**Product**
A radio-controlled two-wheeled self-balancing robot: the running gear that carries a light balsa-and-card figure.

**Who and why**
A puppet workshop wants characters that roll across a stage or shop floor and wobble without falling. Helpers with no technical training drive them.

**Volume and cost**
- 10 a year.
- Parts under €70 for each robot; no more than €200 spent before the first one.

**What it must do**
- Carry a 0.1 kg figure with its mass centre 120 mm above the floor, held at four points and removable.
- Stand upright with the power off, and come back upright after a push.
- Not turn over when it runs into a wall with the levers held.
- Drive at 0.25 m/s or more on fresh cells, and turn on the spot.
- Bear 60 N upward on one wheel, as when a hand leans on the robot.

**Power**
- 6 V from household cells that any shop sells; no charger.
- 20 hours of driving on a set.
- No more than 1 W drawn with both wheels held.
- Cells changed with one screwdriver, with nothing unplugged or unsoldered.

**Size and mass**
- With the figure off, fits a storage box 300 mm wide, 125 mm deep and 250 mm high inside.
- Ready to drive, figure included: under 1.5 kg.

**Must work with**
- The workshop's 27 MHz toy-car hand transmitters, unchanged, at 8 m indoors.

**Environment**
- Dry rooms with smooth, level, hard floors.

---

**What keeps it upright**

It must stand with the power off. That rules out balancing by gyro and motor, which also adds a sensor board and a controller to a €70 parts list. So the body is a pendulum: its mass centre hangs below the wheel axis.

The 125 mm box depth limits the wheels, and so how low the mass can hang. I take 110 mm discs with thin tyres, which put the axle 56 mm above the floor.

A pendulum pushes no harder than its righting moment. The cells, the heaviest pieces, therefore hang below the axle, and the motors must be weaker than the pendulum.

**Cells as ballast**

| Choice | Alternative | Why it loses |
|---|---|---|
| Pendulum | Gyro and controller | Falls when switched off; costs more |
| Four D cells, 95 g each | Four AA cells, about 20 g each, flat on the plate | Righting moment falls to about 58 mN m, below what the motors give |
| Wheel on the gearhead's shaft | Own axle and bearings | Adds parts and width; driving loads a wheel with only 6 N, but the brief's 60 N may yet call for it |
| Routed discs without hubs | Bought wheels with hubs | Dearer, and the hub needs width |

The cells lie side by side, fore and aft, with their axes 11.45 mm below the axle. The righting moment with the body at 90° is:
- cells: 0.38 kg × 9.81 × 11.45 mm = 43 mN m
- two aluminium angles, 69 g, 28 mm down: 19
- base plate, 41 g, 30 mm down: 12
- everything else, net: about 10

That gives about 84 mN m.

The figure takes away 0.1 × 9.81 × (120 − 56) = 63 mN m. So it is never fitted without 0.2 kg of self-adhesive weights under the plate, which return 0.2 × 9.81 × (56 − 22) = 67. The robot then has 88 mN m.

**Motors that must not win**

Each wheel has its own 27 mm spur gearmotor, so the robot steers and turns on the spot. The motor is rated 58.8 mN m at 100 mA, and 130 rpm at 12 V. Two at that rating give 118 mN m, which would turn the body over. A 56 ohm resistor in each motor's circuit brings them down.

| Per wheel | Needed | Given |
|---|---|---|
| Torque from rest | 7 mN m (1.25 kg, rolling factor 0.02) | 35 on 6 V, 29 on 5.3 V |
| Torque at 0.25 m/s | 7 mN m | 35 × (1 − 0.25/0.35) = 10 |
| Both wheels blocked | under 84 mN m together | 70 |

Speed without load is 360°/s, or 0.35 m/s at the tread.

**Fitting between the wheels**

The width adds up from the 144 mm cell holder. Each side then takes a 4.2 mm gap, 37.8 mm of motor, a 2.5 mm upright, 3.5 mm of clearance and a 10 mm wheel. The total is 260 mm.

No stop limits the body's swing, so its lower edges must stay inside the tyres. The cradle is 82 mm wide and its underside is 33.5 mm below the axle. Its corners lie √(41² + 33.5²) = 52.9 mm out, 3.1 mm short of the floor.

**The cradle**

A 3 mm MDF plate carries everything. Alone it would sag and creep, so it lies on the flat legs of two 19 × 19 × 1.5 angles. Their upright legs also back the thin walls of the cell holder through foam pads: four cells, each pressed by a spring with up to 7 N, push a wall outward with 28 N.

The motor uprights are bent aluminium, each riveted at 12 and 36 mm from its outer face. With 60 N upward on a wheel, the weakest section is the foot at the outer rivet: 60 × 20.5 mm / 16.4 mm³ = 75 MPa, about 40 % of yield.

**Wheels without hubs**

The disc has a D bore for the 4 mm shaft. It slides over 8.5 mm and is 0.1 mm tight over the last 1.5 mm. An estimated 40 N pushes it on, so it comes off by hand to reach the motor screws.

**Materials and processes at ten a year**

With €200 to spend before the first robot, there are no moulds or press tools.

| Pieces | Material | Process | What it asks of the shape |
|---|---|---|---|
| Discs, base plate | MDF | Routed | Inside corners at cutter radius |
| Tyres | Natural rubber | Sliced from inner tube on a mandrel | Plain ring |
| Angles | Aluminium 6063-T6 | Sawn, drilled | Stock section |
| Uprights | Aluminium 5052-H32 | Laser, one bend | Inside radius equal to thickness |
| End strips, posts, tray | Steel DC01, nickel-plated | Laser, brake | 1 mm sheet throughout |
| Insulators | PET | Cut from film | Flat |
| Pads | Foam | Cut from adhesive sheet | Flat |
| Board | FR4 | Etched, soldered | 50 × 52 mm |
| Aerial | Spring steel wire | Bent | One diameter |

Gearmotors, cell holder, switch, plugs and fasteners are bought.

**Board and leads**

The receiver board sits in a tray above the cells, hung between two posts. It holds a 27 MHz receiver with its decoder, an H-bridge for each motor, a 350 mA resettable fuse and a push switch that cuts both drives. The battery plug is of a larger series than the motor plugs, so it can't feed a bridge past the fuse. No lead crosses a moving joint.

The holder's contacts are live on its outer face. An insulator therefore lies under each of the four end strips that take the figure.

**Assembly and service**

1. Rivet the uprights to the plate with a bar through both pilot holes, which lines up the shafts. Screw the motors in.
2. Build up the cell holder with strips, posts and pads, and fix it with two floor screws.
3. Cramp the angles onto the pads and rivet them.
4. Fit the cells, then the tray with its board. Plug in the leads.
5. Push the wheels on.

To change cells, take out two tray screws and lay the tray aside on its leads. With the cells and two floor screws out, the battery box lifts from between the angles and no rivet is drilled.

**Check against the brief**

| Target | Verdict |
|---|---|
| Upright with power off | Met: 84 mN m, or 88 with figure and weights |
| Back upright after a push | To be tested: 2 × 7 mN m of rolling drag against 88 can stop it up to 9° short. Is such a lean upright enough for the workshop? Halving it takes 88 / (9.81 × 34 − 2 × 88 / 1.25) = 0.46 kg more under the plate, since added mass also adds drag, and the mass limit leaves 0.25 |
| Figure of 0.1 kg at 120 mm, four points | Partly met: balanced, but only with the 0.2 kg of weights. The figure's fastenings to the four strips aren't in the model yet; they must undo with the tray's screwdriver |
| Not turning over at a wall | Holds at standstill, 70 against 84 mN m; overswing, estimated at 100°, to be tested |
| 0.25 m/s on fresh cells | To be tested: 10 mN m against 7, if the rolling factor is 0.02 as assumed |
| Turns on the spot | Met: the wheels drive opposite ways, each with 35 mN m from rest against 7 of rolling drag and about 5 to twist the tread (friction 0.8) |
| 60 N on one wheel | To be tested: the upright holds at 75 MPa, but the plate needs a load test and the gearhead has no rated side load |
| 6 V, 1 W with wheels held | Met at 6 V, with little to spare: 6 × 0.16 A = 0.96 W; likely missed on new cells, which start a little above 6 V: 6.2 V already gives just over 1 W. Before release both motor resistors must be larger than the 56 ohm that the model still has, and the robot must still reach 0.25 m/s with them, though they take some of the 3 mN m to spare there |
| 20 hours | To be tested; 4 Ah at 0.07 A would give 57 |
| Cell change | Met with the figure off: two screws |
| Box 300 × 125 × 250 mm | Met: about 260 × 113 × 223 with the aerial |
| Under 1.5 kg | Met: 0.95 + 0.1 + 0.2 = 1.25 kg |
| 27 MHz transmitter at 8 m | To be tested |
| €70 parts, €200 before the first | Not costed; routed discs, stock sections and bought motors serve it, but a priced parts list, with the laser and plating shops' minimum charges, must come before any order |

Weak spots that stay open:
- A sudden reversal swings the body by an estimated 80°. Clearance for the figure at such angles is to be tested, and the workshop must first give its outline.
- The hubless wheel is poor against sideways knocks. 10 N at the rim already presses the MDF bore with about 8 MPa. If knocks loosen it in a test, the bore needs a metal bush.
- The end strips stop 1.3 mm short of the wheels, so a wheel knocked about 2° out of true rubs on them. They must be made shorter.
- The two motor plugs fit each other's sockets. A mix-up swaps left and right and reverses both, so plugs and sockets must be marked, which the model doesn't show yet.
- There is no brake, and the 3.1 mm under the cradle's corner, at about 50° of swing, suits only smooth floors.

design.py (build123d, millimetres) builds the pieces and their assembly, and ends with product, the parts list, where each made piece names the folder of its shop programs. Its other words: bodies: what moves as one, the first standing still; joins: how the copies of a body hold; joints: a tree, each at 0 in the pose drawn; holds_by: the pair that keeps a setting, or hand, or load; flexible: thin and springy; couples: gears, screws, belts and cables; rolls: how it runs on the floor; rocks: how it rocks; cables: drawn only; order: each copy with the way it comes from, and how far; show: about six seconds of the product at work; set: formed after fitting; along: threaded on before the wire is fixed; carries: the load of its use; yearly: how many are made in a year; spec: the ratings, loads, sizes and flows of such a product; drives: what moves each axis; tools: tool points with their payload; balances: it walks, flies, swims or balances. Part 1 of 2:

FILE: design.py
"""WobblyBot lower unit: a radio-controlled two-wheeler whose cradle of cells hangs below the axle as a pendulum."""
from math import acos, atan2, cos, degrees, pi, radians, sin, tan

from build123d import *


# Wheels
WHEEL_D, WHEEL_T, WHEEL_GAP = 110, 10, 3.5
TYRE_T, TYRE_W, TYRE_SEAM_W, TYRE_SEAM_H, TYRE_SEAM_ANGLE = 1, 9.8, 1, 0.25, 25
TUBE_BORE, TYRE_BORE = 95, 109  # the inner tube slack, and stretched on the mandrel on which it is sliced
BORE_PLAY, BORE_PRESS, GRIP_L, GRIP_R, RELIEF_D, RELIEF_L, LEAD_IN = 0.04, 0.1, 1.5, 1.25, 2, 4.3, 0.4
AXLE_Z = WHEEL_D / 2 + TYRE_T

# Cradle
CRADLE_L, CRADLE_W, CRADLE_Z = 233, 82, 22.5
ANGLE_LEG, ANGLE_T = 19, 1.5
PLATE_T, PLATE_PLAY, PLATE_HOLE = 3, 0.5, 3.5
PLATE_W = CRADLE_W - 2 * (ANGLE_T + PLATE_PLAY)
PLATE_Z = CRADLE_Z + ANGLE_T
DECK_Z = PLATE_Z + PLATE_T
WHEEL_X = CRADLE_L / 2 + WHEEL_GAP
UPRIGHT_W, UPRIGHT_H, UPRIGHT_FOOT, UPRIGHT_T, UPRIGHT_R = 19, 50, 42, 2.5, 2.5
ANGLE_RIVET_X, ANGLE_RIVET_Y = 91, 31
FOOT_RIVETS = (12, 36)  # from the upright's outer face
RIVET_D, RIVET_HOLE, RIVET_HEAD_D, RIVET_HEAD_H, RIVET_TAIL_D, RIVET_TAIL_H, RIVET_BORE = 3.2, 3.3, 6.4, 1.3, 4.8, 2, 1.8  # ISO 15977
WASHER_D, WASHER_BORE, WASHER_T = 8, 3.7, 0.5  # ISO 7089 size 3.5, between the MDF and each rivet's tail or nut
ANGLE_RIVETS = [(i * ANGLE_RIVET_X, j * ANGLE_RIVET_Y) for j in (-1, 1) for i in (-1, 1)]
UPRIGHT_RIVETS = [(i * (CRADLE_L / 2 - s), 0) for i in (-1, 1) for s in FOOT_RIVETS]

# Gearmotor; z runs out along its shaft from the mounting face
MOTOR_D, GEARHEAD_L, CAN_L, ADAPTOR_T = 27, 15, 20, 1.5
MOTOR_X = CRADLE_L / 2 - UPRIGHT_T
SHAFT_D, SHAFT_FLAT, SHAFT_L = 4, 1.5, 16  # the flat lies 1.5 from the axis
FLAT_START = WHEEL_X - MOTOR_X
PILOT_D, PILOT_HOLE, MOUNT_PITCH, M3_HOLE = 7, 7.2, 20, 3.4
CASE_FACE_T, CASE_BORE, CASE_SEAT, RUN_PLAY, END_PLAY = 4.5, 24, 25, 0.05, 0.1
MODULE, PINION_TEETH, WHEEL_TEETH, GEAR_SHIFT, BACKLASH, PRESSURE_ANGLE = 0.3, 12, 32, 0.25, 0.02, 20
GEAR_CENTRES = MODULE * (PINION_TEETH + WHEEL_TEETH) / 2
STAGE_RATIO = WHEEL_TEETH / PINION_TEETH
PIN_D, PIN_L, PIN_SEAT, HUB_D = 1.5, 11.5, 1.5, 2.4
GEAR_PINS = [(GEAR_CENTRES * cos(radians(a)), GEAR_CENTRES * sin(radians(a))) for a in (210, 270, 330)]
STAGES = [(-13.2, -11.8), (-10.2, -8.9), (-8.7, -7), (-6.8, -4.6)]  # faces of the four wheels
MID_Z, MID_T, MID_WINDOW, TAIL_FLANGE_D, TAIL_FLANGE_T = -11.4, 1, 4.8, 5, 0.4
CASE_END, CAN_END = ADAPTOR_T - GEARHEAD_L, -GEARHEAD_L - CAN_L
CAN_T, CAN_EDGE_R, CAN_RIM, BOSS_D, BOSS_H, STUB_H = 0.8, 1, 0.5, 6.5, 2, 0.8
CAN_BORE = MOTOR_D - 2 * CAN_T
LUG_W, LUG_L, LUG_Z, LUG_PROUD, CRIMP_W, CRIMP_L = 5.2, 3.5, -31.5, 0.5, 5, 1
ROTOR_SHAFT_D, BUSH_D, BUSH_L, COLLAR_D = 2, 4, 2, 3.5
MAGNET_BORE, MAGNET_L, ARMATURE_D, ARMATURE_L, ARMATURE_Z = 19, 10, 18.2, 7.5, -23.5
POLE_W, POLE_SHOE, POLE_GAP, CORE_D, COIL_T, COIL_L, COIL_R = 2.4, 1.2, 2, 5, 1.6, 3.6, 5
COMMUTATOR_D, COMMUTATOR_L, BRUSH_T, BRUSH_W, BRUSH_L, BRUSH_TAG, CARD_BORE, CARD_T = 4, 3.5, 0.2, 2, 18, 1, 18, 5
BRUSH_END = MOTOR_D / 2 + LUG_PROUD + BRUSH_TAG
BRUSH_X, BRUSH_Y = BRUSH_END - BRUSH_L / 2, (COMMUTATOR_D + BRUSH_T) / 2

# Cells (IEC R20, at their largest) and their holder
CELL_D, CELL_L, CELL_PITCH = 34.2, 61.5, 36
PIP_D, PIP_H, CELL_RIM, CELL_DISH, CELL_BASE_D = 9, 1.5, 1.6, 0.8, 22
HOLDER_L, HOLDER_W, HOLDER_H, HOLDER_T, HOLDER_R = 144, 71, 31, 1.5, 1.5
HOLDER_SLOT_W, HOLDER_SLOT_L, HOLDER_SLOT_Z = 1.8, 20, 16
LEAD_HOLE_AT = (64, 26)  # in the front wall
FLOOR_T, SIDE_H, BAY_D, BAY_LIFT, WINDOW_W = 1.8, 8, 34.3, 0.4, 11
SADDLE_Y, SADDLE_T, SADDLE_H = 15, 2, 14
FLOOR_SCREWS, FLOOR_HOLE = [(-CELL_PITCH, 0), (CELL_PITCH, 0)], 3.2
CELL_Z = DECK_Z + BAY_LIFT + BAY_D / 2
CELL_XS = [(k - 1.5) * CELL_PITCH for k in range(4)]
PLUS_SIDES = (-1, 1, -1, 1)  # the side, in y, of each cell's plus
WALL_Y = HOLDER_W / 2 - HOLDER_T
EYELET_D, STUD_D, CONTACT_SHANK, CONTACT_BORE, CONTACT_SINK = 6, 4, 3, 1.6, 0.5
CONTACT_D, CONTACT_H, LINK_T, LINK_W, LINK_EYE, LINK_RISE = 7, 2, 0.4, 1.5, 12, 6
TAG_X, TAG_DROP = 13, 7
SPRING_WIRE, SPRING_D, SPRING_TOP_D, SPRING_TURNS, SPRING_FREE = 0.7, 11, 5, 4, 11  # 1 N/mm
SPRING_L = 2 * WALL_Y - CONTACT_H - CELL_L - LINK_T  # fitted: 7 N on the longest cell, 5 N on the shortest (59.5)
PAD_L, PAD_H, PAD_T, PAD_START, PAD_SUNK = 71, 10, 5, 6, 0.1  # behind the angles, which squeeze them to 4
PAD_Z = CRADLE_Z + ANGLE_LEG - PAD_SUNK - PAD_H / 2

# Perforated strips and the board's tray
STRIP_W, STRIP_T, STRIP_R, PITCH, STRIP_HOLE = 10, 1, 0.5, 10, 4.2
END_STRIP = dict(holes=7, flat=40, offset=5, angle=30)  # flat: from the first hole to the joggle
POST = dict(holes=5, flat=27.5, offset=3, angle=20)
END_STRIP_X, END_STRIP_Z, POST_Z = 55, 47, 32.5
BOLT_X = END_STRIP_X + PITCH
POST_FOOT_W, POST_FOOT_H, POST_DROP = 30, 4, POST_Z - DECK_Z
SHIM_L, SHIM_W, SHIM_T = 23, 11, 0.5
SHIM_END = PITCH + SHIM_W / 2  # from its bolt to its inner end
TRAY_L, TRAY_H, TRAY_Z, TRAY_CORNER, TRAY_HOLES = 50, 15.5, 64.5, 3, 5
TRAY_W = HOLDER_W - 2 * POST["offset"]
SLOT_W, SLOT_L, SLOT_Z = 4.4, 9, 8
CLINCH_D, CLINCH_H, CLINCH_HOLE, CLINCH_SHANK = 7.9, 2, 5.4, 0.9  # M4 self-clinching nut
M4, M4_HEAD_D, M4_HEAD_H, M4_NUT_AF, M4_NUT_H = 4, 7, 2.6, 7, 3.2  # JIS B 1111 pan head, ISO 4032 nut
M3, M3_HEAD_D, M3_HEAD_H, M3_NUT_AF, M3_NUT_H = 3, 5.6, 2.4, 5.5, 2.4  # ISO 7045, ISO 4032
M2, M2_HEAD_D, M2_HEAD_H, M2_NUT_AF, M2_NUT_H = 2, 4, 1.6, 4, 1.6  # ISO 7045, ISO 4032
M2_HOLE, M2_WASHER_D, M2_WASHER_T = 2.2, 5, 0.3  # ISO 7089
HOLDER_BOLT_L, TRAY_BOLT_L, MOTOR_SCREW_L, BOARD_SCREW_L, FLOOR_SCREW_L, AERIAL_SCREW_L = 8, 6, 6, 5, 10, 6

# Receiver board
BOARD_L, BOARD_W, BOARD_T, BOARD_R, BOARD_HOLE = 50, 52, 1.6, 2, 3.2
STANDOFF_H = 4
BOARD_Z = TRAY_Z + STANDOFF_H
BOARD_TOP = BOARD_Z + BOARD_T
BOARD_SCREWS = [(i * 2 * PITCH, j * 2 * PITCH) for j in (-1, 1) for i in (-1, 1)]
SWITCH_AT, SWITCH_L, SWITCH_W, SWITCH_PITCH, SWITCH_TRAVEL = (-11, 0), 10, 7, 5, 2
PLUNGER_W, PLUNGER_IN, PLUNGER_OUT, BUTTON_D, BUTTON_L = 2.6, 5, 3.5, 5, 7
SOCKETS = {"left": (11, -12), "right": (17.5, -4)}  # the motors' sockets
SOCKET_L, SOCKET_W, SOCKET_H, SOCKET_WALL, SOCKET_FLOOR, SOCKET_PITCH, MATED_H, KEY_W = 5.9, 4.5, 6, 0.5, 1.5, 2, 8, 1.2  # JST PH
LEG_D, LEG_L, LEG_HOLE = 0.6, 3, 0.8
XH_AT = (1, -11)  # the battery's socket, of a larger series than the motors', so that its plug goes in nowhere else
XH_L, XH_W, XH_H, XH_WALL, XH_FLOOR, XH_PITCH, XH_MATED_H = 7.4, 5.75, 7, 0.8, 2, 2.5, 9.8  # JST XH
XH_KEY_Y, XH_KEY_W, XH_KEY_PITCH, XH_LEG, XH_LEG_L, XH_HOLE = 2.35, 1, 4, 0.64, 3.4, 1  # JST XH: the keyed face lies XH_KEY_Y from the legs
AERIAL_D, AERIAL_LEAN = 0.5, 9
AERIAL_AT, AERIAL_EYE_R, AERIAL_EYE, AERIAL_TAIL, AERIAL_FOOT = (-19.5, 7.5), 1.4, 190, 2.5, 4.5  # its eye lies round a terminal screw
AERIAL_L, AERIAL_R, AERIAL_TIP = 151, 2, 185  # the tip is turned back

# Leads
WIRE_D, SLEEVE_D, SLEEVE_BORE = 1.2, 3.1, 2.6
SLEEVE_L, CAP_L, CAP_BODY, CAP_TIP_D, CAP_DEPTH = 7, 17, 8, 1.7, 5

# The load that it is built for: the figure (balsa frame and card cover) and the self-adhesive trim weights that offset it
FIGURE_KG, FIGURE_Z, TRIM_KG, TRIM_Z = 0.1, 120, 0.2, PLATE_Z - 2

LOW = (Align.CENTER, Align.CENTER, Align.MIN)
HIGH = (Align.CENTER, Align.CENTER, Align.MAX)


def d_section(oversize, corner):
    """The output shaft's section at its flat, with the round corners that a cutter leaves."""
    with BuildSketch() as section:
        Circle((SHAFT_D + oversize) / 2)
        with Locations((0, SHAFT_FLAT + oversize / 2)):
            Rectangle(SHAFT_D, SHAFT_D, align=(Align.CENTER, Align.MIN), mode=Mode.SUBTRACT)
        fillet(section.vertices().group_by(Axis.Y)[-1], corner)
    return section.sketch


def make_wheel_disc():
    """A push fit with no hub. The D bore slides on the shaft, and the whole length of the flat drives it (8 MPa at a reversal).
    It is tight only over its last GRIP_L, so that some 40 N push it on, which the gearhead bears."""
    with BuildPart() as disc:
        Cylinder(WHEEL_D / 2, WHEEL_T, align=LOW)
        extrude(d_section(-BORE_PRESS, GRIP_R), WHEEL_T, mode=Mode.SUBTRACT)
        slide = d_section(BORE_PLAY, RELIEF_D / 2)
        with BuildSketch():
            add(slide)
            with Locations((0, SHAFT_FLAT + (BORE_PLAY - RELIEF_D) / 2)):  # room for the flat's edges
                SlotOverall(RELIEF_L, RELIEF_D)
        extrude(amount=WHEEL_T - GRIP_L, mode=Mode.SUBTRACT)
        mouth = SHAFT_D / 2 + LEAD_IN
        Cone(mouth, 0, mouth, align=LOW, mode=Mode.SUBTRACT)
    return disc.part


def make_tyre():
    """A slice of motorcycle inner tube with the tube's moulding seam across it, as stretched: 16 % on the rim, where it holds 0.6 N m."""
    with BuildPart() as tyre:
        with BuildSketch():
            Circle(AXLE_Z)
            with Locations((AXLE_Z + TYRE_SEAM_H - TYRE_SEAM_W / 2, 0)):
                Circle(TYRE_SEAM_W / 2)
            Circle(TYRE_BORE / 2, mode=Mode.SUBTRACT)
        extrude(amount=TYRE_W)
    return tyre.part


def make_long_angle():
    with BuildPart() as angle:
        with BuildSketch(Plane.YZ):
            Rectangle(ANGLE_LEG, ANGLE_T, align=Align.MIN)
            Rectangle(ANGLE_T, ANGLE_LEG, align=Align.MIN)
        extrude(amount=CRADLE_L / 2, both=True)
        with Locations((0, CRADLE_W / 2 - ANGLE_RIVET_Y)), GridLocations(2 * ANGLE_RIVET_X, 0, 2, 1):
            Hole(RIVET_HOLE / 2)
    return angle.part


def make_base_plate():
    with BuildPart() as plate:
        Box(CRADLE_L, PLATE_W, PLATE_T, align=LOW)
        with Locations(*ANGLE_RIVETS, *UPRIGHT_RIVETS):
            Hole(PLATE_HOLE / 2)
        with Locations(*FLOOR_SCREWS):
            Hole(FLOOR_HOLE / 2)
    return plate.part


def make_motor_upright():
    with BuildPart() as upright:
        with BuildSketch(Plane.XZ) as section:
            Rectangle(UPRIGHT_FOOT, UPRIGHT_T, align=Align.MIN)
            Rectangle(UPRIGHT_T, UPRIGHT_H, align=Align.MIN)
            fillet(section.vertices().sort_by_distance((UPRIGHT_T, UPRIGHT_T, 0))[0], UPRIGHT_R)
            fillet(section.vertices().sort_by_distance((0, 0, 0))[0], UPRIGHT_R + UPRIGHT_T)
        extrude(amount=UPRIGHT_W / 2, both=True)
        with Locations(*[(s, 0) for s in FOOT_RIVETS]):
            Hole(RIVET_HOLE / 2)
        with BuildSketch(Plane.YZ), Locations((0, AXLE_Z - DECK_Z)):
            Circle(PILOT_HOLE / 2)
            with GridLocations(0, MOUNT_PITCH, 1, 2):
                Circle(M3_HOLE / 2)
        extrude(amount=UPRIGHT_T, mode=Mode.SUBTRACT)
    return upright.part


def knees_passed(s, flat, offset, angle, **_):
    """How much of each of a joggle's two bends lies before s: 0, 1, or a half for a hole on the bend."""
    return [0.5 if abs(s - knee) < STRIP_R else float(s > knee) for knee in (flat, flat + offset / sin(radians(angle)))]


def on_strip(s, holes, flat, offset, angle):
    """(x, z, slope) of a joggled strip's middle plane, s along it from the first hole."""
    climbed = min(max(s - flat, 0), offset / sin(radians(angle)))
    up, down = knees_passed(s, flat, offset, angle)
    return s - climbed * (1 - cos(radians(angle))), STRIP_T / 2 + climbed * sin(radians(angle)), angle * (up - down)


def joggled_strip(holes, flat, offset, angle):
    sizes = (holes, flat, offset, angle)
    start, end = -STRIP_W / 2, (holes - 1) * PITCH + STRIP_W / 2
    path = [on_strip(s, *sizes)[:2] for s in (start, flat, flat + offset / sin(radians(angle)), end)]
    with BuildPart() as strip:
        with BuildSketch(Plane.XZ):
            with BuildLine():
                FilletPolyline(path, radius=STRIP_R + STRIP_T / 2)
            trace(line_width=STRIP_T)
        extrude(amount=STRIP_W / 2, both=True)
        with BuildSketch(), Locations(((start + path[-1][0]) / 2, 0)):
            SlotOverall(path[-1][0] - start, STRIP_W)
        extrude(amount=offset + STRIP_T, mode=Mode.INTERSECT)
        with Locations(*[Location((x, 0, z), (0, -slope, 0)) for x, z, slope in (on_strip(k * PITCH, *sizes) for k in range(holes))]):
            Cylinder(STRIP_HOLE / 2, 4 * STRIP_T, mode=Mode.SUBTRACT)
    return strip.part


def make_end_strip():
    """One of the four brackets that take the upper frame. Until that ties their ends, 6 N sideways bends one, which spares the holder's wall."""
    return joggled_strip(**END_STRIP)


def make_strip_insulator():
    """Keeps an end strip off the live rivet of the cell contact behind it."""
    with BuildPart() as shim:
        with BuildSketch():
            with Locations((SHIM_L / 2 - SHIM_END, 0)):
                SlotOverall(SHIM_L, SHIM_W)
            Circle(STRIP_HOLE / 2, mode=Mode.SUBTRACT)
        extrude(amount=SHIM_T)
    return shim.part


def make_post():
    """Its wide foot stands on the base plate, so that it can't turn about its one screw."""
    strip = joggled_strip(**POST)
    with BuildPart() as post:
        add(strip)
        with BuildSketch():
            with Locations((-POST_DROP, 0)):
                Rectangle(POST_FOOT_H, POST_FOOT_W, align=(Align.MIN, Align.CENTER))
                Rectangle(POST_DROP, STRIP_W, align=(Align.MIN, Align.CENTER))
            Circle(STRIP_HOLE / 2, mode=Mode.SUBTRACT)
        extrude(amount=STRIP_T)
    return post.part


POST_TOP_Z = POST_Z + on_strip((POST["holes"] - 1) * PITCH, **POST)[0]


def make_board_tray():
    """Its nuts are clinched in: with two screws out it lifts off, board and all, and the middle cells lie open."""
    with BuildPart() as tray:
        with BuildSketch(Plane.YZ) as section:
            Rectangle(TRAY_W, TRAY_H, align=(Align.CENTER, Align.MIN))
            fillet(section.vertices().group_by(Axis.Y)[0], STRIP_R + STRIP_T)
            with Locations((0, STRIP_T)):
                RectangleRounded(TRAY_W - 2 * STRIP_T, 2 * TRAY_H, STRIP_R, align=(Align.CENTER, Align.MIN), mode=Mode.SUBTRACT)
        extrude(amount=TRAY_L / 2, both=True)
        fillet(tray.edges().filter_by(Axis.Y).group_by(Axis.Z)[-1], TRAY_CORNER)
        with BuildSketch(Plane.XZ):
            with Locations(*[(k * PITCH, SLOT_Z) for k in (-2, -1, 1, 2)]):
                SlotOverall(SLOT_L, SLOT_W, rotation=90)
            with Locations((0, POST_TOP_Z - TRAY_Z)):
                Circle(CLINCH_HOLE / 2)
        extrude(amount=TRAY_W / 2, both=True, mode=Mode.SUBTRACT)
        with GridLocations(PITCH, PITCH, TRAY_HOLES, TRAY_HOLES):
            Hole(STRIP_HOLE / 2)
    return tray.part


def make_foam_pad():
    """Foam tape, stuck to the cell holder and squeezed by an angle: it backs the holder's wall against the cell springs."""
    with BuildPart() as pad:
        Box(PAD_L, PAD_H, PAD_T, align=LOW)
    return pad.part


SWITCH_LEGS = [(SWITCH_AT[0] + i * SWITCH_PITCH / 2, SWITCH_AT[1]) for i in (-1, 1)]
SOCKET_LEGS = {name: [(x + i * SOCKET_PITCH / 2, y) for i in (-1, 1)] for name, (x, y) in SOCKETS.items()}
XH_LEGS = [(XH_AT[0] + i * XH_PITCH / 2, XH_AT[1]) for i in (-1, 1)]


def make_receiver_board():
    with BuildPart() as board:
        with BuildSketch():
            RectangleRounded(BOARD_L, BOARD_W, BOARD_R)
        extrude(amount=BOARD_T)
        with Locations(*BOARD_SCREWS):
            Hole(BOARD_HOLE / 2)
        with Locations(AERIAL_AT):
            Hole(M2_HOLE / 2)
        with Locations(*SWITCH_LEGS, *[leg for legs in SOCKET_LEGS.values() for leg in legs]):
            Hole(LEG_HOLE / 2)
        with Locations(*XH_LEGS):
            Hole(XH_HOLE / 2)
    return board.part


def make_aerial():
    """A whip of spring wire; its eye, about the origin, is clamped under a nut."""
    up = Vector(0, 0, 1).rotate(Axis.Y, AERIAL_LEAN)
    side, along = Vector(1, 0, 0).rotate(Axis.Y, AERIAL_LEAN), Vector(0, 1, 0)
    eye = [Vector(AERIAL_EYE_R, 0).rotate(Axis.Z, -share * AERIAL_EYE) for share in (1, 0.5, 0)]
    heel = eye[-1] + along * AERIAL_FOOT
    root = heel + (along + up) * AERIAL_R
    tip = root + up * AERIAL_L
    hook = tip + side * AERIAL_R + (up * sin(radians(AERIAL_TIP)) - side * cos(radians(AERIAL_TIP))) * AERIAL_R
    with BuildPart() as aerial:
        with BuildLine() as path:
            Line(eye[0] - along.rotate(Axis.Z, -AERIAL_EYE) * AERIAL_TAIL, eye[0])
            ThreePointArc(*eye)
            Line(eye[-1], heel)
            TangentArc(heel, root, tangent=along)
            Line(root, tip)
            TangentArc(tip, hook, tangent=up)
        with BuildSketch(Plane(path.line @ 0, z_dir=path.line % 0)):
            Circle(AERIAL_D / 2)
        sweep(path=path.line)
    return aerial.part


# Bought: the gearmotor, part by part

def toothed(teeth, shift, towards, gap=False):
    """An involute spur gear's outline, with a tooth (or a gap) facing the point towards."""
    pitch_r, pressure = MODULE * teeth / 2, radians(PRESSURE_ANGLE)
    base, tip, root = pitch_r * cos(pressure), pitch_r + MODULE * (1 + shift), pitch_r - MODULE * (1.25 - shift)
    at_base = (pi / 2 + 2 * shift * tan(pressure) - BACKLASH / MODULE) / teeth + tan(pressure) - pressure

    def flank(side, r):
        roll = acos(min(base / r, 1))
        turn = side * (at_base - tan(roll) + roll)
        return r * cos(turn), r * sin(turn)

    with BuildSketch() as tooth:
        with BuildLine():
            Polyline(flank(-1, base), flank(-1, root - MODULE), flank(1, root - MODULE), flank(1, base))
            for side in (-1, 1):
                ThreePointArc(*[flank(side, r) for r in (base, (base + tip) / 2, tip)])
            Line(flank(-1, tip), flank(1, tip))
        make_face()
    with BuildSketch() as gear:
        Circle(root)
        with PolarLocations(0, teeth, degrees(atan2(towards[1], towards[0])) + gap * 180 / teeth):
            add(tooth.sketch)
    return gear.sketch


def make_gear_case():
    with BuildPart() as case:
        Cylinder(MOTOR_D / 2, -CASE_END, align=HIGH)
        chamfer(case.edges().filter_by(GeomType.CIRCLE).sort_by(Axis.Z)[-1], LEAD_IN)
        for bore, top in ((CASE_BORE, -CASE_FACE_T), (CASE_SEAT, MID_Z + MID_T)):
            with Locations((0, 0, top)):
                Cylinder(bore / 2, GEARHEAD_L, align=HIGH, mode=Mode.SUBTRACT)
        Hole(PILOT_D / 2)
        with GridLocations(0, MOUNT_PITCH, 1, 2):
            Hole(M3 / 2)
        with Locations(*[(x, y, -CASE_FACE_T) for x, y in GEAR_PINS]):
            Cylinder(PIN_D / 2, PIN_SEAT, align=LOW, mode=Mode.SUBTRACT)
    return case.part


def make_middle_plate():
    with BuildPart() as plate:
        with BuildSketch(Plane.XY.offset(MID_Z)):
            Circle(CASE_SEAT / 2)
            Circle(BUSH_D / 2, mode=Mode.SUBTRACT)
            with Locations(GEAR_PINS[0]):
                Circle(MID_WINDOW / 2, mode=Mode.SUBTRACT)
            with Locations(*GEAR_PINS[1:]):
                Circle(PIN_D / 2, mode=Mode.SUBTRACT)
        extrude(amount=MID_T)
        with Locations((0, 0, MID_Z + MID_T)):
            Hole(TAIL_FLANGE_D / 2, TAIL_FLANGE_T)
    return plate.part


def make_motor_adaptor():
    with BuildPart() as adaptor:
        with Locations((0, 0, CASE_END)):
            Cylinder(MOTOR_D / 2, ADAPTOR_T, align=HIGH)
        with BuildSketch(Plane.XY.offset(CASE_END)):
            Circle(CASE_SEAT / 2)
            Circle(CASE_BORE / 2, mode=Mode.SUBTRACT)
        extrude(amount=MID_Z - CASE_END)
        with Locations((0, 0, CASE_END)):
            Hole(BOSS_D / 2)
        with Locations(*[(x, y, PIN_SEAT - CASE_FACE_T) for x, y in GEAR_PINS]):
            Cylinder(PIN_D / 2, PIN_L, align=HIGH, mode=Mode.SUBTRACT)
    return adaptor.part


def ring(outer, bore, length):
    with BuildPart() as part:
        Cylinder(outer / 2, length, align=LOW)
        Hole(bore / 2)
    return part.part


def make_gear_pin():
    with BuildPart() as pin:
        Cylinder(PIN_D / 2, PIN_L, align=HIGH)
    return pin.part


def make_output_bush():
    """Sintered bronze; its end is the pilot in the upright."""
    with BuildPart() as bush:
        Cylinder(PILOT_D / 2, CASE_FACE_T + UPRIGHT_T, align=LOW)
        chamfer(bush.edges().filter_by(GeomType.CIRCLE).sort_by(Axis.Z)[-1], LEAD_IN)
        Hole((SHAFT_D + RUN_PLAY) / 2)
    return bush.part


def make_tail_bush():
    """Its flange takes the output shaft's inward thrust."""
    with BuildPart() as bush:
        Cylinder(BUSH_D / 2, MID_T, align=LOW)
        with Locations((0, 0, MID_T)):
            Cylinder(TAIL_FLANGE_D / 2, TAIL_FLANGE_T, align=HIGH)
        Hole((ROTOR_SHAFT_D + RUN_PLAY) / 2)
    return bush.part


def cluster_gear(stage):
    """A wheel and the pinion that drives the next stage, loose on their pin."""
    driver, here, follower = [Vector(p) for p in [(0, 0), *GEAR_PINS, (0, 0)][stage:stage + 3]]
    (low, high), top = STAGES[stage], STAGES[stage + 1][1]
    foot = (MID_Z + MID_T if stage else CASE_END) + END_PLAY
    wheel = toothed(WHEEL_TEETH, -GEAR_SHIFT, tuple(driver - here), gap=True)
    pinion = toothed(PINION_TEETH, GEAR_SHIFT, tuple(follower - here))
    with BuildPart() as gear:
        with Locations((0, 0, foot)):
            Cylinder(HUB_D / 2, -CASE_FACE_T - END_PLAY - foot, align=LOW)
        extrude(Plane.XY.offset(low) * wheel, high - low, dir=(0, 0, 1))
        extrude(Plane.XY.offset(high) * pinion, top - high, dir=(0, 0, 1))
        Hole((PIN_D + RUN_PLAY) / 2, GEARHEAD_L)
    return gear.part


def make_first_gear():
    return cluster_gear(0)


def make_second_gear():
    return cluster_gear(1)


def make_third_gear():
    return cluster_gear(2)


def make_output_shaft():
    low, high = STAGES[-1]
    wheel = toothed(WHEEL_TEETH, -GEAR_SHIFT, GEAR_PINS[-1], gap=True)
    with BuildPart() as shaft:
        for d, start, end in ((SHAFT_D, high, SHAFT_L), (HUB_D, MID_Z + MID_T + END_PLAY, low), (ROTOR_SHAFT_D, MID_Z, low)):
            with Locations((0, 0, start)):
                Cylinder(d / 2, end - start, align=LOW)
        chamfer(shaft.edges().filter_by(GeomType.CIRCLE).sort_by(Axis.Z)[-1], LEAD_IN)
        extrude(Plane.XY.offset(low) * wheel, high - low, dir=(0, 0, 1))
        with Locations((0, SHAFT_FLAT, FLAT_START + LEAD_IN)):
            Box(SHAFT_D, SHAFT_D, SHAFT_L, align=(Align.CENTER, Align.MIN, Align.MIN), mode=Mode.SUBTRACT)
    return shaft.part


def make_motor_can():
    with BuildPart() as can:
        with Locations((0, 0, -GEARHEAD_L)):
            Cylinder(MOTOR_D / 2, CAN_L + CAN_RIM, align=HIGH)
            fillet(can.edges().filter_by(GeomType.CIRCLE).sort_by(Axis.Z)[-1], CAN_EDGE_R)
            Cylinder(BOSS_D / 2, ADAPTOR_T, align=LOW)
        with Locations((0, 0, -GEARHEAD_L - CAN_T)):
            Cylinder(CAN_BORE / 2, CAN_L, align=HIGH, mode=Mode.SUBTRACT)
            Cylinder(BUSH_D / 2, BUSH_L, align=LOW, mode=Mode.SUBTRACT)
        Hole(HUB_D / 2, GEARHEAD_L)
        with Locations((MOTOR_D / 2, 0, LUG_Z)):
            Box(4 * CAN_T, LUG_W, LUG_L, mode=Mode.SUBTRACT)
        with Locations((-MOTOR_D / 2, 0, CAN_END + CAN_T + CRIMP_L)):
            Box(4 * CAN_T, CRIMP_W, CRIMP_L, mode=Mode.SUBTRACT)
    return can.part


def make_end_cap():
    with BuildPart() as cap:
        Cylinder(CAN_BORE / 2, CAN_T, align=LOW)
        Cylinder(BOSS_D / 2, BOSS_H, align=HIGH)
        fillet(cap.edges().filter_by(GeomType.CIRCLE).sort_by(Axis.Z)[0], CAN_T)
        with Locations((0, 0, CAN_T)):
            Hole(BUSH_D / 2, BUSH_L)
        Hole(HUB_D / 2)
        with GridLocations(0, 2 * BOSS_D, 1, 2):
            Hole(PIN_D / 2)
    return cap.part


def make_rotor_bush():
    return ring(BUSH_D, ROTOR_SHAFT_D + RUN_PLAY, BUSH_L)


def make_magnet():
    return ring(CAN_BORE, MAGNET_BORE, MAGNET_L)


def make_rotor():
    """Shaft with its pinion, three-pole armature and commutator."""
    low, high = STAGES[0]
    pinion = toothed(PINION_TEETH, GEAR_SHIFT, GEAR_PINS[0])
    tail, back, front = CAN_END - BOSS_H - STUB_H, CAN_END + CAN_T + END_PLAY, -GEARHEAD_L - CAN_T - END_PLAY
    with BuildPart() as rotor:
        with BuildSketch(Plane.XY.offset(ARMATURE_Z)):
            Circle(ARMATURE_D / 2)
            Circle(ARMATURE_D / 2 - POLE_SHOE, mode=Mode.SUBTRACT)
            with PolarLocations(ARMATURE_D / 2, 3, 60):
                Rectangle(4 * POLE_SHOE, POLE_GAP, mode=Mode.SUBTRACT)
            with PolarLocations(0, 3):
                Rectangle((ARMATURE_D - POLE_SHOE) / 2, POLE_W, align=(Align.MIN, Align.CENTER))
            Circle(CORE_D / 2)
        extrude(amount=ARMATURE_L / 2, both=True)
        for d, start, end in ((ROTOR_SHAFT_D, tail, high), (COLLAR_D, back, front), (COMMUTATOR_D, LUG_Z - COMMUTATOR_L / 2, LUG_Z + COMMUTATOR_L / 2)):
            with Locations((0, 0, start)):
                Cylinder(d / 2, end - start, align=LOW)
        extrude(Plane.XY.offset(low) * pinion, high - low, dir=(0, 0, 1))
    return rotor.part


def make_winding():
    with BuildPart() as winding:
        with BuildSketch(Plane.YZ.offset(COIL_R)):
            RectangleRounded(POLE_W + 2 * COIL_T, ARMATURE_L + 2 * COIL_T, COIL_T)
            Rectangle(POLE_W, ARMATURE_L, mode=Mode.SUBTRACT)
        extrude(amount=COIL_L / 2, both=True)
    return winding.part


def make_brush_card():
    """Its lug leads the brushes' solder tags out through the can."""
    with BuildPart() as card:
        with BuildSketch(Plane.XY.offset(CAN_END + CAN_T)):
            Circle(CAN_BORE / 2)
            Circle(CARD_BORE / 2, mode=Mode.SUBTRACT)
        extrude(amount=CARD_T)
        with Locations((CARD_BORE / 2, 0, LUG_Z)):
            Box((MOTOR_D - CARD_BORE) / 2 + LUG_PROUD, LUG_W, LUG_L, align=(Align.MIN, Align.CENTER, Align.CENTER))
        with Locations(*[(BRUSH_X, i * BRUSH_Y, LUG_Z) for i in (-1, 1)]):
            Box(BRUSH_L, BRUSH_T, BRUSH_W, mode=Mode.SUBTRACT)
    return card.part


def make_brush():
    with BuildPart() as brush:
        Box(BRUSH_L, BRUSH_T, BRUSH_W)
    return brush.part


# Bought: cells, holder, switch, plugs, sleeves and fasteners

def make_d_cell():
    """Along z from the minus end."""
    body = CELL_L - PIP_H
    with BuildPart() as cell:
        Cylinder(CELL_D / 2, body, align=LOW)
        fillet(cell.edges().filter_by(GeomType.CIRCLE), CELL_DISH)
        with Locations((0, 0, 0), (0, 0, body)):
            Cylinder(CELL_D / 2 - CELL_RIM, 2 * CELL_DISH, mode=Mode.SUBTRACT)
        Cylinder(CELL_BASE_D / 2, body, align=LOW)
        Cylinder(PIP_D / 2, CELL_L, align=LOW)
    return cell.part


def wall_plane(x, side, z=CELL_Z):
    """On the inner face of the holder's front (-1) or rear (1) wall, looking in, with y up."""
    return Plane((x, side * WALL_Y, z), (side, 0, 0), (0, -side, 0))


def make_cell_holder():
    # A stock four-cell holder, which comes without the six bolt holes: they are drilled at assembly, through the strips
    axis_z = CELL_Z - DECK_Z
    axes = [(x, axis_z) for x in CELL_XS]
    with BuildPart() as holder:
        Box(HOLDER_L, HOLDER_W, HOLDER_H, align=LOW)
        fillet(holder.edges().filter_by(Axis.Y).group_by(Axis.Z)[-1], HOLDER_R)
        for length, floor in ((HOLDER_L, SIDE_H), (HOLDER_L - 2 * HOLDER_T, FLOOR_T)):
            with Locations((0, 0, floor)):
                Box(length, 2 * WALL_Y, HOLDER_H, align=LOW, mode=Mode.SUBTRACT)
        with GridLocations(0, 2 * SADDLE_Y, 1, 2):  # two saddles cradle each cell, over a window in the floor
            Box(HOLDER_L, SADDLE_T, SADDLE_H, align=LOW)
        with BuildSketch(Plane.XZ), Locations(*axes):
            Circle(BAY_D / 2)
            Rectangle(WINDOW_W, 2 * axis_z)
        extrude(amount=WALL_Y, both=True, mode=Mode.SUBTRACT)
        with Locations(*FLOOR_SCREWS):
            Hole(FLOOR_HOLE / 2)
        with BuildSketch(Plane.XZ), Locations(LEAD_HOLE_AT):
            Circle(HOLDER_SLOT_W / 2)
        extrude(amount=HOLDER_W / 2, mode=Mode.SUBTRACT)
        with BuildSketch(Plane.XZ):
            with Locations((-CELL_PITCH, HOLDER_SLOT_Z), (CELL_PITCH, HOLDER_SLOT_Z)):
                SlotOverall(HOLDER_SLOT_L, HOLDER_SLOT_W, rotation=90)
            with Locations((-BOLT_X, END_STRIP_Z - DECK_Z), (BOLT_X, END_STRIP_Z - DECK_Z), (0, POST_Z - DECK_Z)):
                Circle(STRIP_HOLE / 2)
            with Locations(*axes):
                Circle(CONTACT_SHANK / 2)
        extrude(amount=HOLDER_W / 2, both=True, mode=Mode.SUBTRACT)
        for x, plus in zip(CELL_XS, PLUS_SIDES):
            for side, flange in ((plus, EYELET_D), (-plus, STUD_D)):
                with Locations(wall_plane(x, side, axis_z).offset(-HOLDER_T)):
                    Cylinder(flange / 2, CONTACT_SINK, align=LOW, mode=Mode.SUBTRACT)
    return holder.part


def holder_rivet(flange, head_d, head_h, grip):
    with BuildPart() as rivet:
        with Locations((0, 0, -HOLDER_T)):
            Cylinder(flange / 2, CONTACT_SINK, align=LOW)
            Cylinder(CONTACT_SHANK / 2, HOLDER_T + grip, align=LOW)
            Cylinder(CONTACT_BORE / 2, HOLDER_T, align=LOW, mode=Mode.SUBTRACT)
        with Locations((0, 0, grip)):
            Cylinder(head_d / 2, head_h, align=LOW)
        chamfer(rivet.edges().filter_by(GeomType.CIRCLE).sort_by(Axis.Z)[-1], head_h * 0.8)
    return rivet.part


def make_plus_contact():
    return holder_rivet(EYELET_D, CONTACT_D, CONTACT_H - LINK_T, LINK_T)


def make_spring_rivet():
    """Its head clamps the spring's eye on the link."""
    return holder_rivet(STUD_D, SPRING_TOP_D, CONTACT_SINK, LINK_T + SPRING_WIRE)


def contact_strip(eyes, path):
    with BuildPart() as strip:
        with BuildSketch():
            for a, b in zip(path, path[1:]):
                run = Vector(b) - Vector(a)
                with Locations(Vector(a) + run / 2):
                    SlotCenterToCenter(run.length, LINK_W, degrees(atan2(run.Y, run.X)))
            with Locations(*eyes):
                Circle(LINK_EYE / 2)
                Circle(CONTACT_SHANK / 2, mode=Mode.SUBTRACT)
        extrude(amount=LINK_T)
    return strip.part


def make_holder_link():
    ends = [(-CELL_PITCH / 2, 0), (CELL_PITCH / 2, 0)]
    return contact_strip(ends, [ends[0], (0, LINK_RISE), ends[1]])


def make_holder_tag():
    return contact_strip([(0, 0)], [(0, 0), (Vector(TAG_X, TAG_DROP).length, 0)])


def make_cell_spring():
    """Conical, squeezed from SPRING_FREE to SPRING_L: it clamps the cell on the plus contact with five times its weight or more."""
    rise, eye = SPRING_L - SPRING_WIRE, CONTACT_SHANK + SPRING_WIRE + RUN_PLAY
    # (turns, diameter, height): the eye, a flat half turn out to the widest coil, and the cone
    stations = [(k / 12 - 1.25, eye, 0) for k in range(9)]
    stations += [(k / 12 - 0.5, eye + (SPRING_D - eye) * sin(k * pi / 12) ** 2, 0) for k in range(6)]
    stations += [(f * SPRING_TURNS, SPRING_D + (SPRING_TOP_D - SPRING_D) * f, rise * f) for f in (k / (12 * SPRING_TURNS) for k in range(12 * SPRING_TURNS + 1))]
    with BuildPart() as spring:
        with BuildLine() as coil:
            Spline([Vector(d / 2, 0, SPRING_WIRE / 2 + z).rotate(Axis.Z, 360 * turns) for turns, d, z in stations])
        with BuildSketch(Plane(coil.line @ 0, z_dir=coil.line % 0)):
            Circle(SPRING_WIRE / 2)
        sweep(path=coil.line)
    return spring.part


def make_power_switch():
    with BuildPart() as switch:
        Box(SWITCH_L, SWITCH_W, SWITCH_W, align=LOW)
        with BuildSketch(Plane.YZ.offset(-SWITCH_L / 2)), Locations((0, SWITCH_W / 2)):
            Rectangle(PLUNGER_W + 2 * END_PLAY, PLUNGER_W + 2 * END_PLAY)
        extrude(amount=PLUNGER_IN + SWITCH_TRAVEL, mode=Mode.SUBTRACT)
        with GridLocations(SWITCH_PITCH, 0, 2, 1):
            Cylinder(LEG_D / 2, LEG_L, align=HIGH)
    return switch.part


def make_switch_button():
    with BuildPart() as button:
        with BuildSketch(Plane.YZ.offset(-PLUNGER_OUT)):
            Circle(BUTTON_D / 2)
        extrude(amount=-BUTTON_L)
        fillet(button.edges().filter_by(GeomType.CIRCLE).sort_by(Axis.X)[0], BUTTON_D / 10)
        with BuildSketch(Plane.YZ.offset(-PLUNGER_OUT)):
            Rectangle(PLUNGER_W, PLUNGER_W)
        extrude(amount=PLUNGER_OUT + PLUNGER_IN)
    return button.part


def plug_section():
    with BuildSketch() as section:
        Rectangle(SOCKET_L - 2 * SOCKET_WALL, SOCKET_W - 2 * SOCKET_WALL)
        Rectangle(KEY_W, SOCKET_W / 2, align=(Align.CENTER, Align.MIN))
    return section.sketch


def make_socket():
    with BuildPart() as socket:
        Box(SOCKET_L, SOCKET_W, SOCKET_H, align=LOW)
        extrude(Plane.XY.offset(SOCKET_FLOOR) * plug_section(), SOCKET_H, mode=Mode.SUBTRACT)
        with GridLocations(SOCKET_PITCH, 0, 2, 1):
            Cylinder(LEG_D / 2, LEG_L, align=HIGH)
    return socket.part


def make_plug():
    with BuildPart() as plug:
        extrude(Plane.XY.offset(SOCKET_FLOOR) * plug_section(), SOCKET_H - SOCKET_FLOOR)
        with Locations((0, 0, SOCKET_H)):
            Box(SOCKET_L, SOCKET_W, MATED_H - SOCKET_H, align=LOW)
    return plug.part


def battery_plug_section():
    with BuildSketch() as section:
        with Locations((0, XH_KEY_Y - XH_W / 2)):
            Rectangle(XH_L - 2 * XH_WALL, XH_W - 2 * XH_WALL)
        with GridLocations(XH_KEY_PITCH, 0, 2, 1):
            Rectangle(XH_KEY_W, XH_KEY_Y, align=(Align.CENTER, Align.MIN))
    return section.sketch


def make_battery_socket():
    with BuildPart() as socket:
        with Locations((0, XH_KEY_Y - XH_W / 2)):
            Box(XH_L, XH_W, XH_H, align=LOW)
        extrude(Plane.XY.offset(XH_FLOOR) * battery_plug_section(), XH_H, mode=Mode.SUBTRACT)
        with GridLocations(XH_PITCH, 0, 2, 1):
            Box(XH_LEG, XH_LEG, XH_LEG_L, align=HIGH)
    return socket.part


def make_battery_plug():
    """Too large for the motors' sockets, where the cells would feed a bridge past the fuse and the switch."""
    with BuildPart() as plug:
        extrude(Plane.XY.offset(XH_FLOOR) * battery_plug_section(), XH_MATED_H - XH_FLOOR)
        with Locations((0, XH_KEY_Y - XH_W / 2, XH_MATED_H)):  # the rim that it is pulled by
            Box(XH_L, XH_W, XH_WALL, align=HIGH)
    return plug.part


def make_lead_sleeve():
    return ring(SLEEVE_D, SLEEVE_BORE, SLEEVE_L)


def make_splice_cap():
    """Heat-shrink over two leads that are twisted and soldered together."""
    with BuildPart() as cap:
        with BuildSketch(Plane.XZ):
            Polygon((SLEEVE_BORE / 2, 0), (SLEEVE_D / 2, 0), (SLEEVE_D / 2, CAP_BODY), (CAP_TIP_D / 2, (CAP_BODY + CAP_L) / 2), (CAP_TIP_D / 2, CAP_L), (0, CAP_L), (0, CAP_DEPTH), (SLEEVE_BORE / 2, CAP_DEPTH), align=None)
        revolve(axis=Axis.Z)
    return cap.part


def pan_screw(d, length, head_d, head_h):
    with BuildPart() as screw:
        Cylinder(head_d / 2, head_h, align=LOW)
        fillet(screw.edges().filter_by(GeomType.CIRCLE).sort_by(Axis.Z)[-1], head_h / 2)
        Cylinder(d / 2, length, align=HIGH)
        chamfer(screw.edges().filter_by(GeomType.CIRCLE).sort_by(Axis.Z)[0], d / 10)
        with BuildSketch(Plane.XZ, Plane.YZ):
            Polygon((-d / 2, head_h), (-d / 6, head_h / 3), (d / 6, head_h / 3), (d / 2, head_h), align=None)
        extrude(amount=d / 10, both=True, mode=Mode.SUBTRACT)
    return screw.part


def make_holder_screw():
    return pan_screw(M4, HOLDER_BOLT_L, M4_HEAD_D, M4_HEAD_H)


def make_tray_screw():
    return pan_screw(M4, TRAY_BOLT_L, M4_HEAD_D, M4_HEAD_H)


def make_motor_screw():
    return pan_screw(M3, MOTOR_SCREW_L, M3_HEAD_D, M3_HEAD_H)


def make_board_screw():
    return pan_screw(M3, BOARD_SCREW_L, M3_HEAD_D, M3_HEAD_H)


def make_floor_screw():
    return pan_screw(M3, FLOOR_SCREW_L, M3_HEAD_D, M3_HEAD_H)


def make_aerial_screw():
    return pan_screw(M2, AERIAL_SCREW_L, M2_HEAD_D, M2_HEAD_H)


def hex_nut(d, across_flats, height):
    with BuildPart() as nut:
        Cylinder(across_flats / 2 / cos(pi / 6), height, align=LOW)
        chamfer(nut.edges().filter_by(GeomType.CIRCLE), d / 8)
        with BuildSketch():
            RegularPolygon(across_flats / 2, 6, major_radius=False)
        extrude(amount=height, mode=Mode.INTERSECT)
        Hole(d / 2)
    return nut.part


def make_nut():
    return hex_nut(M4, M4_NUT_AF, M4_NUT_H)


def make_floor_nut():
    return hex_nut(M3, M3_NUT_AF, M3_NUT_H)


def make_aerial_nut():
    return hex_nut(M2, M2_NUT_AF, M2_NUT_H)


def make_clinch_nut():
    with BuildPart() as nut:
        Cylinder(CLINCH_D / 2, CLINCH_H, align=LOW)
        Cylinder(CLINCH_HOLE / 2, CLINCH_SHANK, align=HIGH)
        Hole(M4 / 2)
    return nut.part


def blind_rivet(sheet):
    """As set through a sheet, the base plate and a washer: the head on z = 0, the swollen tail under the grip."""
    grip = sheet + PLATE_T + WASHER_T
    with BuildPart() as rivet:
        Cone(RIVET_HEAD_D / 2, RIVET_D / 2, RIVET_HEAD_H, align=LOW)
        with Locations((0, 0, -grip)):
            Cylinder(RIVET_D / 2, grip, align=LOW)
            Cone(RIVET_D / 2, RIVET_TAIL_D / 2, RIVET_TAIL_H, align=HIGH)
        Hole(RIVET_BORE / 2)
    return rivet.part


def make_blind_rivet():
    return blind_rivet(ANGLE_T)


def make_foot_rivet():
    return blind_rivet(UPRIGHT_T)


def make_aerial_washer():
    return ring(M2_WASHER_D, M2_HOLE, M2_WASHER_T)


def make_washer():
    return ring(WASHER_D, WASHER_BORE, WASHER_T)


def make_standoff():
    return ring(STRIP_HOLE, M3, STANDOFF_H)


# Where things stand. Side -1 is the left or the front, side 1 the right or the rear.
SIDES = (-1, 1)
CORNERS = [(i, j) for j in SIDES for i in SIDES]
MOTORS = [Plane((i * MOTOR_X, 0, AXLE_Z), (0, i, 0), (i, 0, 0)).location for i in SIDES]
WHEELS = [motor * Pos(0, 0, FLAT_START) for motor in MOTORS]
POST_Y = HOLDER_W / 2 + STRIP_T
STRIP_Y = POST_Y + SHIM_T
LINKS = [(-CELL_PITCH, -1), (0, 1), (CELL_PITCH, -1)]
TAG_TURN = degrees(atan2(TAG_DROP, TAG_X))


def facing(x, y, z, way):
    """Own z along way (1 or -1) times y."""
    return Plane((x, y, z), (1, 0, 0), (0, way, 0)).location


def pointing(start, way):
    return Plane(start, z_dir=way)

SLEEVES = [pointing((-78, -21.5, 61), (6, 0, 2.5)), pointing((-38.5, -6, 88), (6.5, 0, -2.8)), pointing((77, 18.5, 71.5), (-10, -2, 3))]
CAPS = {"left red": pointing((9.5, -11, 99.5), (12, -3, 9.5)), "left green": pointing((10, -1, 104.5), (7, 2, 17)),
        "right red": pointing((-8, 3, 92), (-6.5, 0, 12)), "right green": pointing((-8.5, 8.5, 93), (-6.5, 0, 12))}

if __name__ == "__main__":
    disc, tyre, angle, upright, strip, post, pad = make_wheel_disc(), make_tyre(), make_long_angle(), make_motor_upright(), make_end_strip(), make_post(), make_foam_pad()
    case, middle, adaptor, pin, output_bush, tail_bush = make_gear_case(), make_middle_plate(), make_motor_adaptor(), make_gear_pin(), make_output_bush(), make_tail_bush()
    first, second, third, shaft = make_first_gear(), make_second_gear(), make_third_gear(), make_output_shaft()
    can, end_cap, rotor_bush, magnet, rotor, winding, card, brush = make_motor_can(), make_end_cap(), make_rotor_bush(), make_magnet(), make_rotor(), make_winding(), make_brush_card(), make_brush()
    cell, contact, stud, link, tag, spring = make_d_cell(), make_plus_contact(), make_spring_rivet(), make_holder_link(), make_holder_tag(), make_cell_spring()
    socket, plug, sleeve, cap = make_socket(), make_plug(), make_lead_sleeve(), make_splice_cap()
    holder_screw, tray_screw, motor_screw, board_screw, floor_screw = make_holder_screw(), make_tray_screw(), make_motor_screw(), make_board_screw(), make_floor_screw()
    nut, floor_nut, clinch_nut, rivet, foot_rivet = make_nut(), make_floor_nut(), make_clinch_nut(), make_blind_rivet(), make_foot_rivet()
    washer, standoff, insulator = make_washer(), make_standoff(), make_strip_insulator()
    assembly = Compound(children=[
        Location((0, 0, PLATE_Z)) * make_base_plate(),  # Base plate-1
        *[Location((0, j * CRADLE_W / 2, CRADLE_Z), (0, 0, 90 + 90 * j)) * angle for j in SIDES],  # Long angle
        *[Location((i * CRADLE_L / 2, 0, DECK_Z), (0, 0, 90 + 90 * i)) * upright for i in SIDES],  # Motor upright
        *[Location((x, y, DECK_Z)) * washer for x, y in ANGLE_RIVETS],  # Washer
        *[Location((x, y, PLATE_Z - WASHER_T)) * washer for x, y in UPRIGHT_RIVETS + FLOOR_SCREWS],  # Washer
        *[Location((x, y, CRADLE_Z), (180, 0, 0)) * rivet for x, y in ANGLE_RIVETS],  # Blind rivet
        *[Location((x, y, DECK_Z + UPRIGHT_T)) * foot_rivet for x, y in UPRIGHT_RIVETS],  # Foot rivet
        *[m * case for m in MOTORS],  # Gear case
        *[m * middle for m in MOTORS],  # Middle plate
        *[m * adaptor for m in MOTORS],  # Motor adaptor
        *[m * Pos(x, y, PIN_SEAT - CASE_FACE_T) * pin for m in MOTORS for x, y in GEAR_PINS],  # Gear pin
        *[m * Pos(0, 0, -CASE_FACE_T) * output_bush for m in MOTORS],  # Output bush
        *[m * Pos(0, 0, MID_Z) * tail_bush for m in MOTORS],  # Tail bush
        *[m * Pos(GEAR_PINS[0]) * first for m in MOTORS],  # First gear
        *[m * Pos(GEAR_PINS[1]) * second for m in MOTORS],  # Second gear
        *[m * Pos(GEAR_PINS[2]) * third for m in MOTORS],  # Third gear
        *[m * shaft for m in MOTORS],  # Output shaft
        *[m * can for m in MOTORS],  # Motor can
        *[m * Pos(0, 0, CAN_END) * end_cap for m in MOTORS],  # End cap
        *[m * Pos(0, 0, z) * rotor_bush for m in MOTORS for z in (-GEARHEAD_L - CAN_T, CAN_END + CAN_T - BUSH_L)],  # Rotor bush
        *[m * Pos(0, 0, ARMATURE_Z - MAGNET_L / 2) * magnet for m in MOTORS],  # Magnet
        *[m * rotor for m in MOTORS],  # Rotor
        *[m * Location((0, 0, ARMATURE_Z), 120 * k) * winding for m in MOTORS for k in range(3)],  # Winding
        *[m * card for m in MOTORS],  # Brush card
        *[m * Pos(BRUSH_X, i * BRUSH_Y, LUG_Z) * brush for m in MOTORS for i in SIDES],  # Brush
        *[m * Pos(0, i * MOUNT_PITCH / 2, UPRIGHT_T) * motor_screw for m in MOTORS for i in SIDES],  # Motor screw
        *[w * disc for w in WHEELS],  # Wheel disc
        *[w * Location((0, 0, (WHEEL_T - TYRE_W) / 2), 90 + i * (90 - TYRE_SEAM_ANGLE)) * tyre for w, i in zip(WHEELS, SIDES)],  # Tyre
        Location((0, 0, DECK_Z)) * make_cell_holder(),  # Cell holder-1
        *[Location((x, y, DECK_Z + FLOOR_T)) * floor_screw for x, y in FLOOR_SCREWS],  # Floor screw
        *[Location((x, y, PLATE_Z - WASHER_T), (180, 0, 0)) * floor_nut for x, y in FLOOR_SCREWS],  # Floor nut
        *[wall_plane(x, j).location * contact for x, j in zip(CELL_XS, PLUS_SIDES)],  # Plus contact
        *[wall_plane(x, -j).location * stud for x, j in zip(CELL_XS, PLUS_SIDES)],  # Spring rivet
        *[wall_plane(x, -j).offset(LINK_T).location * spring for x, j in zip(CELL_XS, PLUS_SIDES)],  # Cell spring
        *[wall_plane(x, j).location * link for x, j in LINKS],  # Holder link
        *[wall_plane(i * CELL_XS[-1], 1).location * Rot(0, 0, -90 + i * (90 - TAG_TURN)) * tag for i in SIDES],  # Holder tag
        *[wall_plane(x, -j).offset(LINK_T + SPRING_L).location * cell for x, j in zip(CELL_XS, PLUS_SIDES)],  # D cell
        *[facing(i * (PAD_START + PAD_L / 2), j * HOLDER_W / 2, PAD_Z, j) * pad for i, j in CORNERS],  # Foam pad
        *[Plane((i * BOLT_X, j * HOLDER_W / 2, END_STRIP_Z), (i, 0, 0), (0, j, 0)).location * insulator for i, j in CORNERS],  # Strip insulator
        *[Plane((i * END_STRIP_X, j * STRIP_Y, END_STRIP_Z), (i, 0, 0), (0, -j, 0)).location * strip for i, j in CORNERS],  # End strip
        *[facing(i * BOLT_X, j * WALL_Y, END_STRIP_Z, -j) * holder_screw for i, j in CORNERS],  # Holder screw
        *[facing(i * BOLT_X, j * STRIP_Y, END_STRIP_Z, j) * Rot(0, 0, 30) * nut for i, j in CORNERS],  # Nut
        *[Plane((0, j * POST_Y, POST_Z), (0, 0, 1), (0, -j, 0)).location * post for j in SIDES],  # Post
        *[facing(0, j * POST_Y, POST_Z, j) * holder_screw for j in SIDES],  # Holder screw
        *[facing(0, j * WALL_Y, POST_Z, -j) * nut for j in SIDES],  # Nut
        Location((0, 0, TRAY_Z)) * make_board_tray(),  # Board tray-1
        *[facing(0, j * (TRAY_W / 2 + STRIP_T), POST_TOP_Z, j) * tray_screw for j in SIDES],  # Tray screw
        *[facing(0, j * (TRAY_W / 2 - STRIP_T), POST_TOP_Z, -j) * clinch_nut for j in SIDES],  # Clinch nut
        *[Location((x, y, TRAY_Z)) * standoff for x, y in BOARD_SCREWS],  # Standoff
        Location((0, 0, BOARD_Z)) * make_receiver_board(),  # Receiver board-1
        *[Location((x, y, BOARD_TOP)) * board_screw for x, y in BOARD_SCREWS],  # Board screw
        Location((*SWITCH_AT, BOARD_TOP)) * make_power_switch(),  # Power switch-1
        Location((SWITCH_AT[0] - SWITCH_L / 2, SWITCH_AT[1], BOARD_TOP + SWITCH_W / 2)) * make_switch_button(),  # Switch button-1
        *[Location((x, y, BOARD_TOP)) * socket for x, y in SOCKETS.values()],  # Socket
        *[Location((x, y, BOARD_TOP)) * plug for x, y in SOCKETS.values()],  # Plug
        Location((*XH_AT, BOARD_TOP)) * make_battery_socket(),  # Battery socket-1
        Location((*XH_AT, BOARD_TOP)) * make_battery_plug(),  # Battery plug-1
        Location((*AERIAL_AT, BOARD_TOP + AERIAL_D / 2)) * make_aerial(),  # Aerial-1
        Location((*AERIAL_AT, BOARD_Z), (180, 0, 0)) * make_aerial_screw(),  # Aerial screw-1
        Location((*AERIAL_AT, BOARD_TOP + AERIAL_D)) * make_aerial_washer(),  # Aerial washer-1
        Location((*AERIAL_AT, BOARD_TOP + AERIAL_D + M2_WASHER_T)) * make_aerial_nut(),  # Aerial nut-1
        *[place.location * sleeve for place in SLEEVES],  # Lead sleeve
        *[place.location * cap for place in CAPS.values()],  # Splice cap
    ])


def copies(name, *numbers):
    return [f"{name}-{n}" for n in numbers]


def point(p, way=None):
    return ["cradle", list(Vector(p))] + ([list(Vector(way).normalized())] if way else [])


def lead(colour, *points):
    return {"d": WIRE_D, "finish": f"{colour} plastic", "through": [p if isinstance(p, list) else point(p) for p in points]}


def in_line(place, along, across, way=1):
    """A lead's point in a sleeve or cap: across is 1 for the upper lead of the two, -1 for the lower."""
    up = place.z_dir.cross(Vector(0, 0, 1)).cross(place.z_dir).normalized()
    return point(place.origin + place.z_dir * along + up * across * WIRE_D / 2, place.z_dir * way)


def through_sleeve(k, across):
    return [in_line(SLEEVES[k], s, across) for s in (0, SLEEVE_L)]


def into_cap(name, across):
    return [in_line(CAPS[name], 0, across), in_line(CAPS[name], CAP_DEPTH, 0)]


def at_plug(name, pin_number):
    return point((*SOCKET_LEGS[name][pin_number], BOARD_TOP + MATED_H), (0, 0, 1))


def at_battery_plug(pin_number):
    return point((*XH_LEGS[pin_number], BOARD_TOP + XH_MATED_H), (0, 0, -1))


def at_motor(i, across):
    return point((i * (MOTOR_X + LUG_Z), i * BRUSH_END, AXLE_Z + across * BRUSH_Y), (0, i, 0))


def at_tag(i):
    return point((i * (CELL_XS[-1] + TAG_X), WALL_Y - LINK_T - WIRE_D / 2, CELL_Z - TAG_DROP), (i, -0.2, 0.3))


def paired(points, across):
    return [Vector(p) + Vector(0, 0, across * WIRE_D * 0.7) for p in points]


LEFT_ARCH = [(-67.5, -19, 67.5), (-64, -14, 74), (-61, -9, 80), (-53, -7, 86.5)]
LEFT_SAG = [(-26, -6, 83.5), (-19.5, -6, 84.5), (-9.5, -6, 89)]
RIGHT_ARCH = [(61, 15, 76), (50, 12, 78), (43, 11, 76), (32, 10, 71.5), (23, 10, 75), (13, 10, 81)]

GEARMOTOR = "spur gearmotor 27 mm, 12 V 100 mA, 130 rpm, 58.8 mN m, gearbox 50:1"
HOLDER = f"battery holder for 4 D cells side by side, 6 V, with leads and conical springs of free length {SPRING_FREE}, 5 to 7 N"
SWITCH = "latching push switch 30 V 1 A, right angle, for boards"
CONNECTOR = "JST PH 2-pin keyed connector 2 A"
BATTERY_CONNECTOR = "JST XH 2-pin keyed connector 3 A"
GEARMOTOR_PARTS = {  # material, finish, grams, copies in one motor
    "Gear case": ("zinc", "#7d858c zinc", 19, 1), "Middle plate": ("zinc", "zinc", 3, 1), "Motor adaptor": ("zinc", "zinc", 9, 1), "Gear pin": ("steel C45", "steel", 0.2, 3),
    "Output bush": ("sintered bronze", "bronze", 1.2, 1), "Tail bush": ("sintered bronze", "bronze", 0.1, 1),
    "First gear": ("steel C45", "steel", 1, 1), "Second gear": ("steel C45", "steel", 1, 1), "Third gear": ("steel C45", "steel", 1.2, 1), "Output shaft": ("stainless steel 420", "steel", 3.2, 1),
    "Motor can": ("steel DC01", "zinc steel", 13, 1), "End cap": ("steel DC01", "zinc steel", 3.4, 1), "Rotor bush": ("sintered bronze", "bronze", 0.1, 2), "Magnet": ("ferrite", "dark grey plastic", 10, 1),
    "Rotor": ("electrical steel M400-50A", "steel", 8, 1), "Winding": ("copper", "copper", 0.8, 3), "Brush card": ("PA6", "black plastic", 1.5, 1), "Brush": ("phosphor bronze", "bronze", 0.05, 2)}
MOUNT_THREADS = [{"male": False, "d": M3, "pitch": 0.5, "from": [0, i * MOUNT_PITCH / 2, 0], "to": [0, i * MOUNT_PITCH / 2, -CASE_FACE_T]} for i in SIDES]
TRAIN = [("third gear", "Third gear", GEAR_PINS[2]), ("second gear", "Second gear", GEAR_PINS[1]), ("first gear", "First gear", GEAR_PINS[0]), ("rotor", "Rotor", (0, 0))]
DRIVES = list(zip((1, 2), ("left", "right"), MOTORS))
HOLDER_COPIES = ["Cell holder-1", *copies("Holder link", 1, 2, 3), *copies("Holder tag", 1, 2), *[c for name in ("Plus contact", "Spring rivet", "Cell spring") for c in copies(name, 1, 2, 3, 4)]]
UP, DOWN, FRONT, REAR, LEFT, RIGHT = [0, 0, 1], [0, 0, -1], [0, -1, 0], [0, 1, 0], [-1, 0, 0], [1, 0, 0]
